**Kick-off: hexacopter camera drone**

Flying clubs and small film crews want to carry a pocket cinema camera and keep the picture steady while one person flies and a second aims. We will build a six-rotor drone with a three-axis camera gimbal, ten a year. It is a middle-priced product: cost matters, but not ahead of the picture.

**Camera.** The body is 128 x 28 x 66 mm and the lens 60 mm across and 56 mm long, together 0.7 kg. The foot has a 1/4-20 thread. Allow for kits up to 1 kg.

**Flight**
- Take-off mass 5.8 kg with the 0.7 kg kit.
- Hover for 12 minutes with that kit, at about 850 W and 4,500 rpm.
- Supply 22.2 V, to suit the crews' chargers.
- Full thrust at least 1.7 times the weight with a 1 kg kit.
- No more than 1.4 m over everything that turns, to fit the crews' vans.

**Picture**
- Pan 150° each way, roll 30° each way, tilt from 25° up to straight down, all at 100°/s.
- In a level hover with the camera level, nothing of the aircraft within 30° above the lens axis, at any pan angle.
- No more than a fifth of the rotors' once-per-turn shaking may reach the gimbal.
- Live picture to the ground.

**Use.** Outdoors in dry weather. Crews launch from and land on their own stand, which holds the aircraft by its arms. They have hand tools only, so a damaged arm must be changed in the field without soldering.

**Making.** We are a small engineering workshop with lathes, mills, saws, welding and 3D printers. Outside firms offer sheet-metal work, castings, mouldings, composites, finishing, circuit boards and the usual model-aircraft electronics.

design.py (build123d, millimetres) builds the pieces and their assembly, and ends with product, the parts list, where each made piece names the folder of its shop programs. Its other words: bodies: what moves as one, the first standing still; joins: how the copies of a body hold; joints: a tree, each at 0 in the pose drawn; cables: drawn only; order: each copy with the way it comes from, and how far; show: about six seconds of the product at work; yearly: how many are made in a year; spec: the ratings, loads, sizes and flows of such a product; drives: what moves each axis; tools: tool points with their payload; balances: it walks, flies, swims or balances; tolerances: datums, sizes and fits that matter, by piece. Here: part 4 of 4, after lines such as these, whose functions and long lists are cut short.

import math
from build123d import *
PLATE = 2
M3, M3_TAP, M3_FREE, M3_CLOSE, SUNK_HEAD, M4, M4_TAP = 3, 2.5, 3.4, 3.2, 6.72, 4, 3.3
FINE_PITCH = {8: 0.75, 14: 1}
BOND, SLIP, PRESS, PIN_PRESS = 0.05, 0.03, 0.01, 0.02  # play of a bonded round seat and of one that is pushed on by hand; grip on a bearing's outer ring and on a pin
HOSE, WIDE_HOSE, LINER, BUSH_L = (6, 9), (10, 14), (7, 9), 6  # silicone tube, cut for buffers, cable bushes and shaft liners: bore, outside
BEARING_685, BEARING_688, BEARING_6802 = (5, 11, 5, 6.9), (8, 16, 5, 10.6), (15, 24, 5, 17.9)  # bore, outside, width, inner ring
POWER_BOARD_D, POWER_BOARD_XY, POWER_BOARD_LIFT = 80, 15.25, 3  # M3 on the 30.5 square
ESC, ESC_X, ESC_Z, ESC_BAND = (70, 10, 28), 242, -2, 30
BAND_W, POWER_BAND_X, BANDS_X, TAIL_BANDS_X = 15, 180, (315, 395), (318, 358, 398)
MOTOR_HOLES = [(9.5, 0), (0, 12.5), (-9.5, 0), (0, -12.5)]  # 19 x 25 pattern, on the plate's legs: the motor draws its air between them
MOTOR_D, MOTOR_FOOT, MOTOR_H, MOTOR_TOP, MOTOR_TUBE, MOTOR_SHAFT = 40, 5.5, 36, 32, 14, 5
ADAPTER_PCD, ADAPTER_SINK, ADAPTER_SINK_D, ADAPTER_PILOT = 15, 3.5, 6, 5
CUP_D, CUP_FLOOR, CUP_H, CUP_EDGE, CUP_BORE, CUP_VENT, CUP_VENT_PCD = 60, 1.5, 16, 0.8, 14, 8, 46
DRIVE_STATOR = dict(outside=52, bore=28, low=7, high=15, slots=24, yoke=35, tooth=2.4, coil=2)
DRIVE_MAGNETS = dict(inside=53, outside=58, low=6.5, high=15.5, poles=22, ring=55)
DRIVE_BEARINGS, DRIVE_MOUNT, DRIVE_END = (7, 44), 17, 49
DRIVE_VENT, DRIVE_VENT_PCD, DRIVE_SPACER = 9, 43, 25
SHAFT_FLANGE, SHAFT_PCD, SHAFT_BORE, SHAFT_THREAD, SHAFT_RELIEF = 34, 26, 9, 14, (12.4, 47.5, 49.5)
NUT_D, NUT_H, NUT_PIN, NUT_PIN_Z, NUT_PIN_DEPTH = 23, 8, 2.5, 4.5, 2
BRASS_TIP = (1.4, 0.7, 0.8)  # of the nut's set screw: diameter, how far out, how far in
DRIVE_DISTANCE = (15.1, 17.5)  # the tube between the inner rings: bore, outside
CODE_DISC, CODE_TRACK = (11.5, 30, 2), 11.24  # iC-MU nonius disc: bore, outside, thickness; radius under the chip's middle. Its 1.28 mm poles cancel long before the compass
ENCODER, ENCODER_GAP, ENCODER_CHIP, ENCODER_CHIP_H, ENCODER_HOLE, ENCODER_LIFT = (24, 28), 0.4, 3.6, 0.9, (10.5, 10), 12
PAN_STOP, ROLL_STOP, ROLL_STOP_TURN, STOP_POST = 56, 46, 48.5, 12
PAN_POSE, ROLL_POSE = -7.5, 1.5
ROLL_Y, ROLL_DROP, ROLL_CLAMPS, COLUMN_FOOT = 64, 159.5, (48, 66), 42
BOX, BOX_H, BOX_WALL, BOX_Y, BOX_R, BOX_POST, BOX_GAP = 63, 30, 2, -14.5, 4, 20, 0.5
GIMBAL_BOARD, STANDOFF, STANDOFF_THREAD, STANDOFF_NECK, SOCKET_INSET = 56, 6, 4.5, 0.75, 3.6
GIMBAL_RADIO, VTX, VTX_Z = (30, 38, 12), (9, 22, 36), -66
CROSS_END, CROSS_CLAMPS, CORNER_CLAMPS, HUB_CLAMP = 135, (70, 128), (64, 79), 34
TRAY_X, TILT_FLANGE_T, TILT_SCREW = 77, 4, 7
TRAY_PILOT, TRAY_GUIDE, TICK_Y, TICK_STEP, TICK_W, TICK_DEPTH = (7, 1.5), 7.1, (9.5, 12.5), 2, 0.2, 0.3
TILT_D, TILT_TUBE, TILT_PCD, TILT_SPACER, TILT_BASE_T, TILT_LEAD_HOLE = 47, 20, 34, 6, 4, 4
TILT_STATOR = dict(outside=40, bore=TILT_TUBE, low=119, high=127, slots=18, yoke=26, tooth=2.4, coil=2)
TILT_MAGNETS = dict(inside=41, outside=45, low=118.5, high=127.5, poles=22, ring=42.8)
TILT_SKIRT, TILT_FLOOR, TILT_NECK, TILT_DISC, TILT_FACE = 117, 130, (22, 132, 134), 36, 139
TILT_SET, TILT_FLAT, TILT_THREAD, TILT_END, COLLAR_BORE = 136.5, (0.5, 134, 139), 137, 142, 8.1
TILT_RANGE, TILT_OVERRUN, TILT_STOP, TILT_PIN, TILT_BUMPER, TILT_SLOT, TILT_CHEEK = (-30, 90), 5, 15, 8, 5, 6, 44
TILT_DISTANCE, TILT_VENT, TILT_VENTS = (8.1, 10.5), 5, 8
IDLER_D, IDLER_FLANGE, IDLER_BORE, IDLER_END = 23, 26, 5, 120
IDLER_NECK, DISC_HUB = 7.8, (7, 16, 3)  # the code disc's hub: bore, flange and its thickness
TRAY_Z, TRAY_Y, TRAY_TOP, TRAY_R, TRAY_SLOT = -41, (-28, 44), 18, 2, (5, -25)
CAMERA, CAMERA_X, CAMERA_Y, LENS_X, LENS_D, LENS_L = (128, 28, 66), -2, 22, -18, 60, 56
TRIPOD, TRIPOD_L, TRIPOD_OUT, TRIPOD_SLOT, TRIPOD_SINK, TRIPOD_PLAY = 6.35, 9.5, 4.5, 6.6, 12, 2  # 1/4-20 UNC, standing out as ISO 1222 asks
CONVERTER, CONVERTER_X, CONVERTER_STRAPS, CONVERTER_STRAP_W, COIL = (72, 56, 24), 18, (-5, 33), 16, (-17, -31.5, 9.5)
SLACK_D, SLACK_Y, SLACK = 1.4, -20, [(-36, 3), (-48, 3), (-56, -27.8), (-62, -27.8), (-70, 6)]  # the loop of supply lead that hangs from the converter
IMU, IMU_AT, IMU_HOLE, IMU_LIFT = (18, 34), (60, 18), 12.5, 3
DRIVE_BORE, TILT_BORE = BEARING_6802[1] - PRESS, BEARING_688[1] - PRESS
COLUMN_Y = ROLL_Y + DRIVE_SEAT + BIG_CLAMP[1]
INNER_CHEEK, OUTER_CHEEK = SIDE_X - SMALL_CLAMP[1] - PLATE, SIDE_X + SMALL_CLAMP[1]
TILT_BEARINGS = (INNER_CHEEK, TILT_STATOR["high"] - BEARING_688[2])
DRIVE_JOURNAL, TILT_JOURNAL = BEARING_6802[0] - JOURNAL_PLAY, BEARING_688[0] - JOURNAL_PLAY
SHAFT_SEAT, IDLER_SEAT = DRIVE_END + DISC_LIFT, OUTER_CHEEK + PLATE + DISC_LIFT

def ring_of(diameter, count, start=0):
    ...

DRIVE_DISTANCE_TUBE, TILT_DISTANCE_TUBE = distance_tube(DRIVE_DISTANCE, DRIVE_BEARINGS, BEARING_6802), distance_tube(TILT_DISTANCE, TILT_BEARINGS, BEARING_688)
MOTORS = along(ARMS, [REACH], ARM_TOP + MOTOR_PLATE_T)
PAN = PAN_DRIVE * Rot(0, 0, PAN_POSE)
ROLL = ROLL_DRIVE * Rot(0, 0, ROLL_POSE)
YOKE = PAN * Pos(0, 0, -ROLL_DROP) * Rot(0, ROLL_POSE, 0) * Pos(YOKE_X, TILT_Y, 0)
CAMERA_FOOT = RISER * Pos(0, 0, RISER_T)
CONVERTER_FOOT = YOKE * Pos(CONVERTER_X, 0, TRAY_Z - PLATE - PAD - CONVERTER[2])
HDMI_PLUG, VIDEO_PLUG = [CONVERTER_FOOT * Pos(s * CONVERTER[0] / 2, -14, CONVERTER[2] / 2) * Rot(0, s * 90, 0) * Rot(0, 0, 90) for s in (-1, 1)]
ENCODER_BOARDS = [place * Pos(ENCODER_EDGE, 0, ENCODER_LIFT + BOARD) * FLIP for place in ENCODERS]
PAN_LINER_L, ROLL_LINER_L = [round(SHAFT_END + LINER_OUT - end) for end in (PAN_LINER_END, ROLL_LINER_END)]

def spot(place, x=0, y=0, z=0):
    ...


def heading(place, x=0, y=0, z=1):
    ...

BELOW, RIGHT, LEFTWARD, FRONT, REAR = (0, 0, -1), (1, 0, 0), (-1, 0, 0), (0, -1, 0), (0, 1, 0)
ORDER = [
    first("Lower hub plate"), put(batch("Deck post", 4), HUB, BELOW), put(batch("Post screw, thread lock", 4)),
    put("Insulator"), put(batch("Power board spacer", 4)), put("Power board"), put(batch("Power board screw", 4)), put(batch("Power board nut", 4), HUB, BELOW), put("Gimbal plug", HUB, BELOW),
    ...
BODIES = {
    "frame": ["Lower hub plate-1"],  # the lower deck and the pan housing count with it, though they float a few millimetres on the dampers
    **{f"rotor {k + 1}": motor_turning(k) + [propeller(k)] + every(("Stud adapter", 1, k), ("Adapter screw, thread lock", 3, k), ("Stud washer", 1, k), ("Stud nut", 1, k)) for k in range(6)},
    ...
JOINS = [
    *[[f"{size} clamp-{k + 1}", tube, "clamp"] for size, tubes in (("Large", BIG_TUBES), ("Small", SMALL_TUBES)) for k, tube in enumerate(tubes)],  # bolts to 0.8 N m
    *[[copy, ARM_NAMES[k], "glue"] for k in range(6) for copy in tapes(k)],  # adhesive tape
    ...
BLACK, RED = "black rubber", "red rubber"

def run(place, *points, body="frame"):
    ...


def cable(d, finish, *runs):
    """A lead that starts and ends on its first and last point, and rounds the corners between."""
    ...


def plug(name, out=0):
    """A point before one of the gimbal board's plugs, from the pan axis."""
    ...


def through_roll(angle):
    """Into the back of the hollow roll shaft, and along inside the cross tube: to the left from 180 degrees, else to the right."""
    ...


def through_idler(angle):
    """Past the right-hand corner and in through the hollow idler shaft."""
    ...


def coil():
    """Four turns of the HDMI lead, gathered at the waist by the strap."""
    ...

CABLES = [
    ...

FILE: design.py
    cable(2, BLACK, run(PAN, plug("roll encoder"), plug("roll encoder", 24), (6, 69, -64), (-20, 87, -70), (-20, 123, -84), (52, 128, -128), (54, 123, -ROLL_DROP), body="elbow"), run(ENCODER_BOARDS[1], (ENCODER[0], 0, 4), body="elbow")),
    cable(2, BLACK, run(PAN, plug("tilt encoder"), plug("tilt encoder", 24), (-24, 73, -62), (-22, 121, -84), body="elbow"), through_roll(108),
          run(YOKE, (CROSS_END + 8, 62, 2), (119, 50, 0), body="yoke"), run(ENCODER_BOARDS[2], (ENCODER[0], 0, 4), body="yoke")),
    cable(2, "white rubber", run(PAN, plug("imu"), plug("imu", 24), (-21, 73, -66), (-19, 121, -88), body="elbow"), through_roll(36), through_idler(60),
          run(YOKE, (64, -12, -8), (IMU_AT[0] - 22, -2, -24), (IMU_AT[0] - 24, IMU_AT[1], TRAY_Z + 7), (IMU_AT[0] - IMU[0] / 2, IMU_AT[1], TRAY_Z + 7), body="tray")),
    cable(2, BLACK, run(PAN, (16, COLUMN_Y + VTX[1] / 2, VTX_Z - 8), (16, COLUMN_Y + 30, VTX_Z - 10), body="elbow"), through_roll(-108), through_idler(-60),
          run(YOKE, (66, -20, -12), (72, -38, -32), (84, -32, -54), body="tray"), run(VIDEO_PLUG, (0, 0, 30), (0, 0, 17), body="tray")),
    cable(1.6, RED, run(PAN, (16, COLUMN_Y + VTX[1] / 2, VTX_Z - 5), (16, COLUMN_Y + 32, VTX_Z - 7), body="elbow"), through_roll(-36), through_idler(180),
          run(YOKE, (63, -21, -12), (68, -38, -32), (76, -30, -52), body="tray"), run(CONVERTER_FOOT, (CONVERTER[0] / 2 + 14, -4, 18), (CONVERTER[0] / 2, -4, 18), body="tray")),
    cable(2.2, RED, run(PAN, plug("radio"), plug("radio", 16), (-40, -10, -70), (-14, 30, -96), (-6, 44, -84), (0, 34, -68), (0, BOX_Y + 8 + GIMBAL_RADIO[1] / 2, -68), body="elbow")),
    # on the tray
    cable(3.6, BLACK, run(CAMERA_FOOT, (-CAMERA[0] / 2 + 1, -CAMERA[1] / 2 + 2, 46), (-CAMERA[0] / 2 + 1, -34, 46), body="tray"),
          run(YOKE, (-70, -18, -6), *coil()[1:], (-74, -38, -40), (-92, -34, -58), body="tray"), run(HDMI_PLUG, (0, 0, 60), (0, 0, 40), body="tray")),
    cable(SLACK_D, BLACK, run(CONVERTER_FOOT, (SLACK[-1][0], SLACK_Y, SLACK[-1][1]), (SLACK[-1][0] - 1, SLACK_Y, 18), body="tray"),
          run(YOKE, (-54, -10, TRAY_Z - 5), (-62, 30, TRAY_Z - 5), (-66, TRAY_Y[1] + 6, TRAY_Z - 5), (-69, TRAY_Y[1] + 6, TRAY_Z + 8), (-71, CAMERA_Y + 8, TRAY_Z + 18), body="tray"), run(CAMERA_FOOT, (-CAMERA[0] / 2 - 6, 4, 12), (-CAMERA[0] / 2, 4, 12), body="tray"))]


# ---------------------------------------------------------------- pieces
def made(folder, material="aluminium 6061-T6", finish="black anodised", **more):
    return {"folder": folder, "material": material, "finish": finish, **more}


def bought(name, material=None, finish=None, grams=None, **more):
    return {key: value for key, value in {"bought": name, "material": material, "finish": finish, "grams": grams, **more}.items() if value is not None}


def thread(d, pitch, start, end, male=False, xy=(0, 0)):
    return {"male": male, "d": d, "pitch": pitch, "from": [*xy, start], "to": [*xy, end]}


def standard(name, *pieces):
    return {piece: bought(name) for piece in pieces}


def pillar_entry(length):
    return bought(f"aluminium round spacer M3 x {length}, threaded, outside 6", "aluminium", "plain aluminium", round(0.06 * length, 2), threads=[thread(M3, 0.5, 0, length)])


def nylon_entry(length):
    return bought(f"round spacer M3 x {length}, bore 3.2, outside 6, nylon", "pa6", "natural white nylon", round(0.023 * length, 2))


def hose_entry(bore, outside, length):
    return bought(f"silicone tube {bore} x {outside}, cut {length} long", "silicone", "black rubber", round(0.0009 * (outside ** 2 - bore ** 2) * length, 2))


def tape_entry(width, colour):
    return bought(f"PVC insulating tape {width} mm, {colour}", "PVC", colour + " plastic", round(0.03 * width, 1), flexible=True)


def strap_entry(size, grams):
    return bought(f"hook and loop strap {size}", "nylon webbing", "black fabric", grams, flexible=True)


MOTOR = "brushless outrunner motor 3420, 400 KV, 22.2 V, 450 W, 0.5 N m peak, shaft 5"
DRIVE_MOTOR = "frameless brushless gimbal motor 5208, 24 V, 10 ohm, 0.5 N m, 0.75 N m peak"
TILT_MOTOR = "frameless brushless gimbal motor 4008, 24 V, 10 ohm, 0.3 N m, 0.45 N m peak"
PACK_UNIT = "lithium polymer battery pack 6S, 22.2 V, 5 Ah, 30 C, with balance lead"
TIPPED_SCREW = "set screw with brass tip M3 x 4, socket 1.5"
CAMERA_UNIT = "pocket cinema camera with wide zoom lens"
CONVERTER_UNIT = "HDMI to composite video converter 12 V 1.5 W with its leads"
SILVER, HARD, BENT = "silver anodised", "aluminium 7075-T6", "aluminium 5052-H32"
PIECES = {
    "Arm": made("arm", finish="#d9dde3 anodised"), "Side arm": made("side_arm", finish="#d9dde3 anodised"), "Arm sleeve": made("arm_sleeve", finish="aluminium"),
    "Lower hub plate": made("lower_hub_plate", BENT, SILVER), "Upper hub plate": made("upper_hub_plate", BENT, SILVER),
    "Motor plate": made("motor_plate"), "Stud adapter": made("stud_adapter", HARD),
    "Flight tray": made("flight_tray"), "Pack tray": made("pack_tray"), "Mast foot": made("mast_foot"), "Mast": made("mast", HARD), "Antenna seat": made("antenna_seat", finish=SILVER),
    **{name: made(name.lower().replace(" ", "_"), "foam", "black foam") for name in ("Flight pad", "Pack pad", "Converter pad")},
    **{name: made(name.lower().replace(" ", "_"), "FR4", "green") for name in ("Power board", "Gimbal board", "Encoder board", "IMU board")},
    **{name: made(name.lower().replace(" ", "_")) for name in (
        "Deck post", "Upper deck", "Lower deck", "Drive housing", "Magnet cup", "Sensor plate", "Boom", "Column", "Large clamp", "Small clamp", "Elbow plate", "Rear cheek",
        "Box lid", "Cross tube", "Side tube", "Corner plate", "Motor cheek", "Stop cheek", "Idler cheek", "Tilt bell", "Idler housing", "Camera shoe", "Shoe jaw", "Camera plate")},
    **{name: made(name.lower().replace(" ", "_"), finish="aluminium") for name in ("Drive distance tube", "Tilt distance tube", "Disc hub")},
    "Insulator": made("insulator", "PET", "black plastic"),
    "Pan plate": made("pan_plate", HARD), "Roll plate": made("roll_plate", HARD), "Front cheek": made("front_cheek", HARD),
    "Drive shaft": made("drive_shaft", HARD, SILVER, threads=[thread(SHAFT_THREAD, FINE_PITCH[SHAFT_THREAD], SHAFT_RELIEF[2], SHAFT_SEAT, male=True)]),

    "Shaft nut": made("shaft_nut", HARD, SILVER, threads=[thread(SHAFT_THREAD, FINE_PITCH[SHAFT_THREAD], 0, NUT_H)]),
    "Tilt housing": made("tilt_housing", finish=SILVER), "Tilt shaft": made("tilt_shaft", HARD, threads=[thread(BEARING_688[0], FINE_PITCH[BEARING_688[0]], TILT_THREAD, TILT_END, male=True)]),
    "Tilt collar": made("tilt_collar", finish="aluminium"), "Idler shaft": made("idler_shaft", HARD),
    "Camera tray": made("camera_tray", BENT), "Controller box": made("controller_box", "PA12", "white plastic"), "Light bracket": made("light_bracket", "PA12", "black plastic"),
    "Motor base": bought(MOTOR, "aluminium", "black anodised", 16, threads=[thread(M3, 0.5, 0, MOTOR_FOOT, xy=xy) for xy in MOTOR_HOLES]),
    "Motor stator": bought(MOTOR, "laminated silicon steel", "steel", 46), "Motor windings": bought(MOTOR, "copper", "copper", 30),
    "Motor bell": bought(MOTOR, "aluminium", "black anodised", 8.5, threads=[thread(M3, 0.5, MOTOR_H, MOTOR_TOP, xy=xy) for xy in ring_of(ADAPTER_PCD, 3)]),
    "Motor magnet can": bought(MOTOR, "steel ring with neodymium magnets", "black paint", 40, inside="nickel"), "Motor shaft": bought(MOTOR, "steel", "steel", 6),
    "Motor bearing outer ring": bought(MOTOR, "steel", "steel", 1.2), "Motor bearing inner ring": bought(MOTOR, "steel", "steel", 0.6),
    "Motor circlip": bought(MOTOR, "spring steel", "blackened steel", 0.1), "Motor grub screw": bought(MOTOR, "steel", "blackened steel", 0.2),
    "Propeller CCW": bought("carbon propeller 15 x 5.5 inch, CCW, bore 6", "carbon composite", "#1c2026 plastic", 22),
    "Propeller CW": bought("carbon propeller 15 x 5.5 inch, CW, bore 6", "carbon composite", "#1c2026 plastic", 22),
    "Stud washer": bought("large or penny washer M6, 20 x 1.5, zinc steel", "steel", "blackened steel", 3.3), "Stud nut": bought("ISO7040 M6"),
    "Speed controller": bought("brushless speed controller 40 A, 6S, sensorless, multirotor firmware that never cuts the motor, in shrink sleeve", "circuit board", "white plastic", 34),
    "Controller plug": bought("XT60 plug and socket, 60 A", "nylon and brass", "#e0b020 plastic", 7), "Pack plug": bought("XT90-S anti-spark plug and socket, 90 A", "nylon and brass", "black plastic", 15),
    "Gimbal plug": bought("Micro-Fit 3.0 in-line plug and socket, 3 pole, 8.5 A", "nylon and brass", "black plastic", 3),
    "Pack fuse": bought("MIDI strip fuse 80 A 32 V, in shrink sleeve", "tinned copper and plastic", "black plastic", 6),
    "Motor fuse": bought("MIDI strip fuse 30 A 32 V, in shrink sleeve", "tinned copper and plastic", "black plastic", 6),
    "Controller tape": tape_entry(ESC_BAND, "black"), "Lead tape": tape_entry(BAND_W, "black"), "Power tape": tape_entry(BAND_W, "black"), "Transmitter tape": tape_entry(BAND_W, "black"),
    "Tail controller tape": tape_entry(ESC_BAND, "red"), "Tail lead tape": tape_entry(BAND_W, "red"), "Tail power tape": tape_entry(BAND_W, "red"),
    "Battery pack": bought(PACK_UNIT, "lithium polymer cells", "#1c2350 plastic", 740), "Balance plug": bought(PACK_UNIT, "nylon", "white plastic", 0.6),
    "Second aerial": bought("2.4 GHz sleeve aerial with self-adhesive holder", "plastic sleeve", "black plastic", 3),
    "Pack strap": strap_entry("25 x 250", 5), "Coil strap": strap_entry("16 x 300", 3), "Converter strap": strap_entry("16 x 250", 3),
    "Flight controller": bought("flight controller with gyros, accelerometers, barometer, low-battery landing and motor stop on radio loss before take-off, 5 V 2 W", "aluminium case", "black plastic", 40),
    "Radio receiver": bought("2.4 GHz radio receiver with whip antenna, 5 V", "plastic case", "black plastic", 18),
    "Gimbal receiver": bought("2.4 GHz radio receiver for the camera operator, 5 V", "plastic case", "dark grey plastic", 12),
    "Satellite antenna": bought("GPS antenna with compass, 5 V", "plastic case", "#20242a plastic", 22),
    "Status light": bought("LED status light 5 V 1 W", "plastic case", "black plastic", 8), "Status light lens": bought("LED status light 5 V 1 W", "PC", "white plastic", 0.2),
    "Video transmitter": bought("5.8 GHz video transmitter 12 V 3 W", "aluminium case", "dark grey anodised", 18),
    "Cloverleaf aerial": bought("5.8 GHz video transmitter 12 V 3 W", "copper wire", "#3a2a26 paint", 5),  # comes with it, and screws on by an SMA thread that is left out
    "Camera": bought(CAMERA_UNIT, "magnesium body", "#1a1b1f plastic", 400, threads=[thread(TRIPOD, 1.27, 0, 6.5)]),
    "Lens": bought(CAMERA_UNIT, "plastic barrel and glass", "black plastic", 285), "Lens glass": bought(CAMERA_UNIT, "glass", "#26303c glass", 15),
    "Tripod screw": bought("camera screw 1/4-20 UNC x 3/8, with thread lock", "stainless steel", "stainless steel", 4, threads=[thread(TRIPOD, 1.27, 0, -TRIPOD_L, male=True)]),
    "Video converter": bought(CONVERTER_UNIT, "plastic case", "white plastic", 60), "Supply lead": bought(CONVERTER_UNIT, "PVC", "black plastic", 0.4, flexible=True),
    "HDMI plug": bought(CONVERTER_UNIT, "PVC", "black plastic", 10), "Video plug": bought(CONVERTER_UNIT, "PVC", "red plastic", 3),  # they pull out of sockets that are left out
    "Soft damper": bought("gimbal damper ball 21 mm, silicone 40 Shore A", "silicone", "#e8cf1c rubber", 3.6),
    "Firm damper": bought("gimbal damper ball 21 mm, silicone 50 Shore A", "silicone", "#24479c rubber", 3.6),
    "Lid grommet": bought("rubber grommet for a 16 mm hole, 16 x 12, 2 mm panel", "rubber", "black rubber", 1.44, flexible=True),
    "Lead bush": hose_entry(*HOSE, BUSH_L), "Tube bush": hose_entry(*WIDE_HOSE, BUSH_L), "Stop buffer": hose_entry(*HOSE, STOP_POST), "Stop bumper": hose_entry(M3, TILT_BUMPER, TILT_PIN - TILT_FLANGE_T),
    "Pan liner": hose_entry(*LINER, PAN_LINER_L), "Roll liner": hose_entry(*LINER, ROLL_LINER_L),
    "Flight damper": bought("flight controller damper ball 14 mm, hollow, silicone 30 Shore A, 0.5 N/mm", "silicone", "black rubber", 0.9),
    "Board standoff, thread lock": bought("male-female hexagon standoff M3 x 6 + 6, 5.5 across flats, brass", "brass", "brass", 1.41,
                                          threads=[thread(M3, 0.5, -STANDOFF_NECK, -STANDOFF, male=True), thread(M3, 0.5, STANDOFF, STANDOFF - STANDOFF_THREAD)]),
    "Nut set screw, thread lock": bought(TIPPED_SCREW, "steel, 45H", "black steel", 0.12, threads=[thread(M3, 0.5, BRASS_TIP[1], 4, male=True)]), "Set screw tip": bought(TIPPED_SCREW, "brass", "brass", 0.02),
    "Stop pin": bought("hardened dowel pin 3 m6 x 8, steel, ISO 8734", "hardened steel, 60 HRC", "ground steel", 0.44),
    "Drive stator": bought(DRIVE_MOTOR, "laminated silicon steel", "steel", 52), "Drive windings": bought(DRIVE_MOTOR, "copper", "copper", 32),
    "Drive magnet ring": bought(DRIVE_MOTOR, "steel ring with neodymium magnets", "nickel", 27),
    "Tilt stator": bought(TILT_MOTOR, "laminated silicon steel", "steel", 33), "Tilt windings": bought(TILT_MOTOR, "copper", "copper", 20),
    "Tilt magnet ring": bought(TILT_MOTOR, "steel ring with neodymium magnets", "nickel", 16),
    "Encoder magnet": bought("nonius code disc 30 x 11.5 x 2 for iC-MU, 32 and 31 pole pairs", "rubber-bonded ferrite on steel", "dark grey plastic", 6.9),
    **standard("BEARING 6802", "Drive bearing outer ring", "Drive bearing inner ring"), **standard("BEARING 688", "Tilt bearing outer ring", "Tilt bearing inner ring"),
    "Tilt nut, thread lock": bought("slotted round panel nut M8x0.75, 11 wide, 2 thick, brass", "brass", "nickel", 0.82, threads=[thread(BEARING_688[0], FINE_PITCH[BEARING_688[0]], 0, 2)]),
    "Drive pillar": pillar_entry(DRIVE_SPACER), "Box pillar": pillar_entry(BOX_POST), "Stop post": pillar_entry(STOP_POST), "Stop pillar": pillar_entry(STOP_POST),
    "Tilt spacer": bought("aluminium round spacer M3 x 6, plain, outside 6", "aluminium", "plain aluminium", 0.33),
    "Power board spacer": nylon_entry(POWER_BOARD_LIFT), "IMU spacer": nylon_entry(IMU_LIFT), "Encoder spacer": pillar_entry(ENCODER_LIFT),
    **standard("ISO4017 M3x6", "Tray screw, thread lock"), **standard("ISO4762 M4x20", "Jaw screw"),  # a spanner reaches the tray's screws beside the camera
    **standard("ISO7380 M3x8", "Post screw, thread lock", "Pillar screw, thread lock", "Shaft screw, thread lock", "Stop post screw, thread lock", "Buffer screw, thread lock", "Lid screw, thread lock", "Shoe screw, thread lock"),
    **standard("ISO7380 M3x12", "Power board screw", "Housing screw, thread lock", "Tilt housing screw, thread lock", "IMU screw"), **standard("ISO7380 M3x6", "Box screw, thread lock", "Encoder screw, thread lock"),
    **standard("ISO7380 M3x25", "Hub bolt", "Motor plate bolt", "Pack tray bolt"), **standard("ISO7380 M3x30", "Mast bolt"),
    **standard("ISO4762 M3x8", "Adapter screw, thread lock"), **standard("ISO4762 M3x30", "Small clamp bolt"), **standard("ISO4762 M3x40", "Large clamp bolt"), **standard("ISO10642 M3x8", "Motor screw, thread lock"),
    **standard("ISO4026 M3x4", "Mast set screw, thread lock", "Tilt set screw, thread lock"),
    **standard("ISO10511 M3", "Hub nut", "Motor plate nut", "Power board nut", "Pack tray nut", "Large clamp nut", "Small clamp nut", "IMU nut")}


def seat(diameter, fit, z):
    return {"at": [diameter / 2, 0, z], "size": fit, "position": 0.03, "ra": 0.8}


def level(radius, z, within=0.02):
    return {"at": [radius, 0, z], "place": within}


def drawing(face, *features):
    """The face that the piece stands on, then its fits and levels; the first of these is its second datum."""
    return {"general": "ISO 2768-mK", "datums": [face, features[0]["at"]], "features": list(features)}


def housing_drawing(bore, bearing, heights, stator):
    """Its two shoulders are held to the distance tube's length."""
    return drawing([bore / 2 - 0.5, 0, heights[0] + bearing[2]], *[seat(bore, "JS7", z + 2) for z in heights], level(bore / 2 - 0.5, heights[1]), seat(stator["bore"] - BOND, "h8", stator["low"] + 4))


def tube_drawing(size, outside, _):
    (_, start), (_, end) = outside[0], outside[-1]
    return drawing([sum(size) / 4, 0, start], {"at": [size[0] / 2, 0, start + 2], "size": "H11"}, level(sum(size) / 4, end))


TOLERANCES = {
    "Drive housing": housing_drawing(DRIVE_BORE, BEARING_6802, DRIVE_BEARINGS, DRIVE_STATOR), "Tilt housing": housing_drawing(TILT_BORE, BEARING_688, TILT_BEARINGS, TILT_STATOR),
    "Drive distance tube": tube_drawing(DRIVE_DISTANCE, *DRIVE_DISTANCE_TUBE), "Tilt distance tube": tube_drawing(TILT_DISTANCE, *TILT_DISTANCE_TUBE),
    "Drive shaft": drawing([BEARING_6802[0] / 2 + 0.5, 0, DRIVE_BEARINGS[0]], seat(DRIVE_JOURNAL, "js6", DRIVE_BEARINGS[0] + 2), seat(CUP_BORE - SLIP, "h7", 0),
                           seat(CODE_DISC[0] - BOND, "h8", SHAFT_SEAT + 1), level(CODE_DISC[0] / 2 + 0.4, SHAFT_SEAT, 0.05)),
    "Magnet cup": drawing([CUP_BORE / 2 + 2, 0, CUP_FLOOR], seat(CUP_BORE, "H7", CUP_FLOOR / 2), seat(DRIVE_MAGNETS["outside"] + BOND, "H8", DRIVE_MAGNETS["low"] + 4)),
    "Tilt shaft": drawing([TILT_DISC / 2 - 2, 0, TRAY_X], seat(TILT_JOURNAL, "js6", TILT_BEARINGS[0] + 2), seat(BEARING_688[0] - SLIP, "h7", TILT_FLOOR + 2), seat(TRAY_PILOT[0], "h9", TRAY_X - 0.5)),
    "Tilt bell": drawing([BEARING_688[0] / 2 + 1, 0, TILT_FLOOR], seat(BEARING_688[0], "H7", TILT_FLOOR + 2), seat(TILT_MAGNETS["outside"] + BOND, "H8", TILT_MAGNETS["low"] + 4)),
    "Idler housing": drawing([TILT_TUBE / 2 + 0.5, 0, INNER_CHEEK + PLATE], seat(TILT_BORE, "JS7", INNER_CHEEK + 2)),
    "Idler shaft": drawing([IDLER_FLANGE / 2 - 1, 0, TRAY_X], seat(BEARING_688[0], "js6", INNER_CHEEK + 2), seat(DISC_HUB[0] - BOND, "h8", IDLER_SEAT), seat(TRAY_PILOT[0], "h9", TRAY_X - 0.5)),
    "Disc hub": drawing([DISC_HUB[1] / 2 - 1, 0, 0], seat(DISC_HUB[0], "H7", 0), seat(CODE_DISC[0] - BOND, "h8", 1))}


def spin(degrees):
    return {f"rotor {k + 1}": degrees for k in range(6)}


product = {
    "name": "Hexacopter camera drone",
    "yearly": 10,
    "balances": True,  # it flies; it has no legs, and starts from and lands on a stand that takes the arms
    "pieces": PIECES,
    "tolerances": TOLERANCES,
    "bodies": BODIES,
    "joins": JOINS,
    "joints": [
        *[{"name": f"rotor {k + 1}", "type": "hinge", "on": "frame", "moves": f"rotor {k + 1}", "at": spot(motor, z=MOTOR_H / 2), "axis": heading(motor, z=(-1) ** k)} for k, motor in enumerate(MOTORS)],
        {"name": "pan", "type": "hinge", "on": "frame", "moves": "elbow", "at": spot(PAN, z=28), "axis": heading(PAN), "range": [-170 - PAN_POSE, 170 - PAN_POSE]},
        {"name": "roll", "type": "hinge", "on": "elbow", "moves": "yoke", "at": spot(ROLL, z=28), "axis": heading(ROLL), "range": [-35 - ROLL_POSE, 35 - ROLL_POSE]},
        {"name": "tilt", "type": "hinge", "on": "yoke", "moves": "tray", "at": spot(YOKE), "axis": heading(YOKE, *RIGHT), "range": list(TILT_RANGE)}],
    # A rotor lifts 11.5 N at 4,500 rpm and 0.23 N m, and 23 N at 6,400 rpm and 0.46 N m: hover, and twice the weight with its leads.
    # A gimbal motor takes 1 A from the packs at its rated torque, and 2.2 A for the second of a peak. At 2.3 A the bridge's comparator has the pulse cut, and the processor turns the motor down when the shunt's I2t says that it is hot.
    "drives": [
        *[{"joint": f"rotor {k + 1}", "by": [f"Motor stator-{k + 1}", f"Motor magnet can-{k + 1}"], "rated": 0.3, "peak": 0.5, "speed": 38400} for k in range(6)],
        *[{"joint": joint, "by": [f"Drive stator-{k + 1}", f"Drive magnet ring-{k + 1}"], "rated": 0.5, "peak": 0.75, "speed": 120} for k, joint in enumerate(("pan", "roll"))],
        {"joint": "tilt", "by": ["Tilt stator-1", "Tilt magnet ring-1"], "rated": 0.3, "peak": 0.45, "speed": 120}],
    "tools": [{"on": "Camera-1", "at": spot(CAMERA_FOOT, 0, -CAMERA[1] / 2, CAMERA[2] / 2), "payload_kg": 0.3}],  # a camera of 1 kg, less the 0.7 kg that is drawn
    # Rails: 22.2 V, 38 A in hover and 108 A at peak, from two 30 C packs through XT90-S plugs, 80 A fuses and 10 AWG to the power board.
    #   Six 40 A speed controllers take 18 A each through a 30 A fuse, 14 AWG and an XT60, and feed their motors through three 16 AWG leads; a signal lead joins each to the flight controller.
    #   The packs have no protection chip: the flight controller watches their voltage, warns at 3.6 V a cell and lands at 3.5; no speed controller cuts its motor.
    # 22.2 V, 6.9 A at most, fused at 10 A, through 20 AWG, the 8.5 A Micro-Fit plug under the hub and down the pan shaft to a second one on the gimbal board, fused at 8 A; with the 12 V rail, ground returns 7.9 A.
    #   Its three 2.5 A bridges, each with a shunt and a 3 A XH plug, drive the pan motor (back up the pan shaft), the roll motor and the tilt motor (through the roll shaft).
    # 12 V, 1 A from the power board down the pan shaft and across the gimbal board to the transmitter, whose two leads carry 12 V to converter and camera, and the video back on a screened core.
    # 5 V, 1 A from the power board, with a tap on the packs' voltage, to the flight controller, which feeds and reads receiver, satellite antenna and status light.
    # 5 V from the gimbal board to the three encoder boards (one through the roll shaft) and the operator's receiver; 3.3 V to the IMU board (through roll and idler shafts).
    #   Their GH plugs have four poles for the encoders, three for the receiver and five for the IMU, so that no lead fits a socket of another voltage.
    # There is no stop button: the radio disarms the motors, the flight controller stops them if the link fails on the stand, and the two pack plugs are pulled by hand.
    # Leads are threaded through the shafts before their contacts go into the plugs. A signal or gimbal motor lead is drawn as one cord, without its cores and plug
    "cables": CABLES,
    "order": ORDER,
    "show": [{"move": spin(720), "seconds": 1, "steady": True},
             {"move": {**spin(1800), "pan": 60, "tilt": 45}, "seconds": 1.5, "steady": True},
             {"move": {**spin(2880), "pan": -60, "roll": 22, "tilt": 75}, "seconds": 1.5, "steady": True},
             {"move": {**spin(3600), "pan": 0, "roll": -22, "tilt": -20}, "seconds": 1, "steady": True},
             {"move": {**spin(4320), "roll": 0, "tilt": 0}, "seconds": 1, "steady": True}],
    "spec": {"grams": 5800,
             "volts": 22.2, "watts": 850, "run_hours": 0.2, "rpm": 4500, "mates": [["Camera-1", "1/4-20"]],
             "use": "outdoor"}}  # in dry weather: motors and boards are open
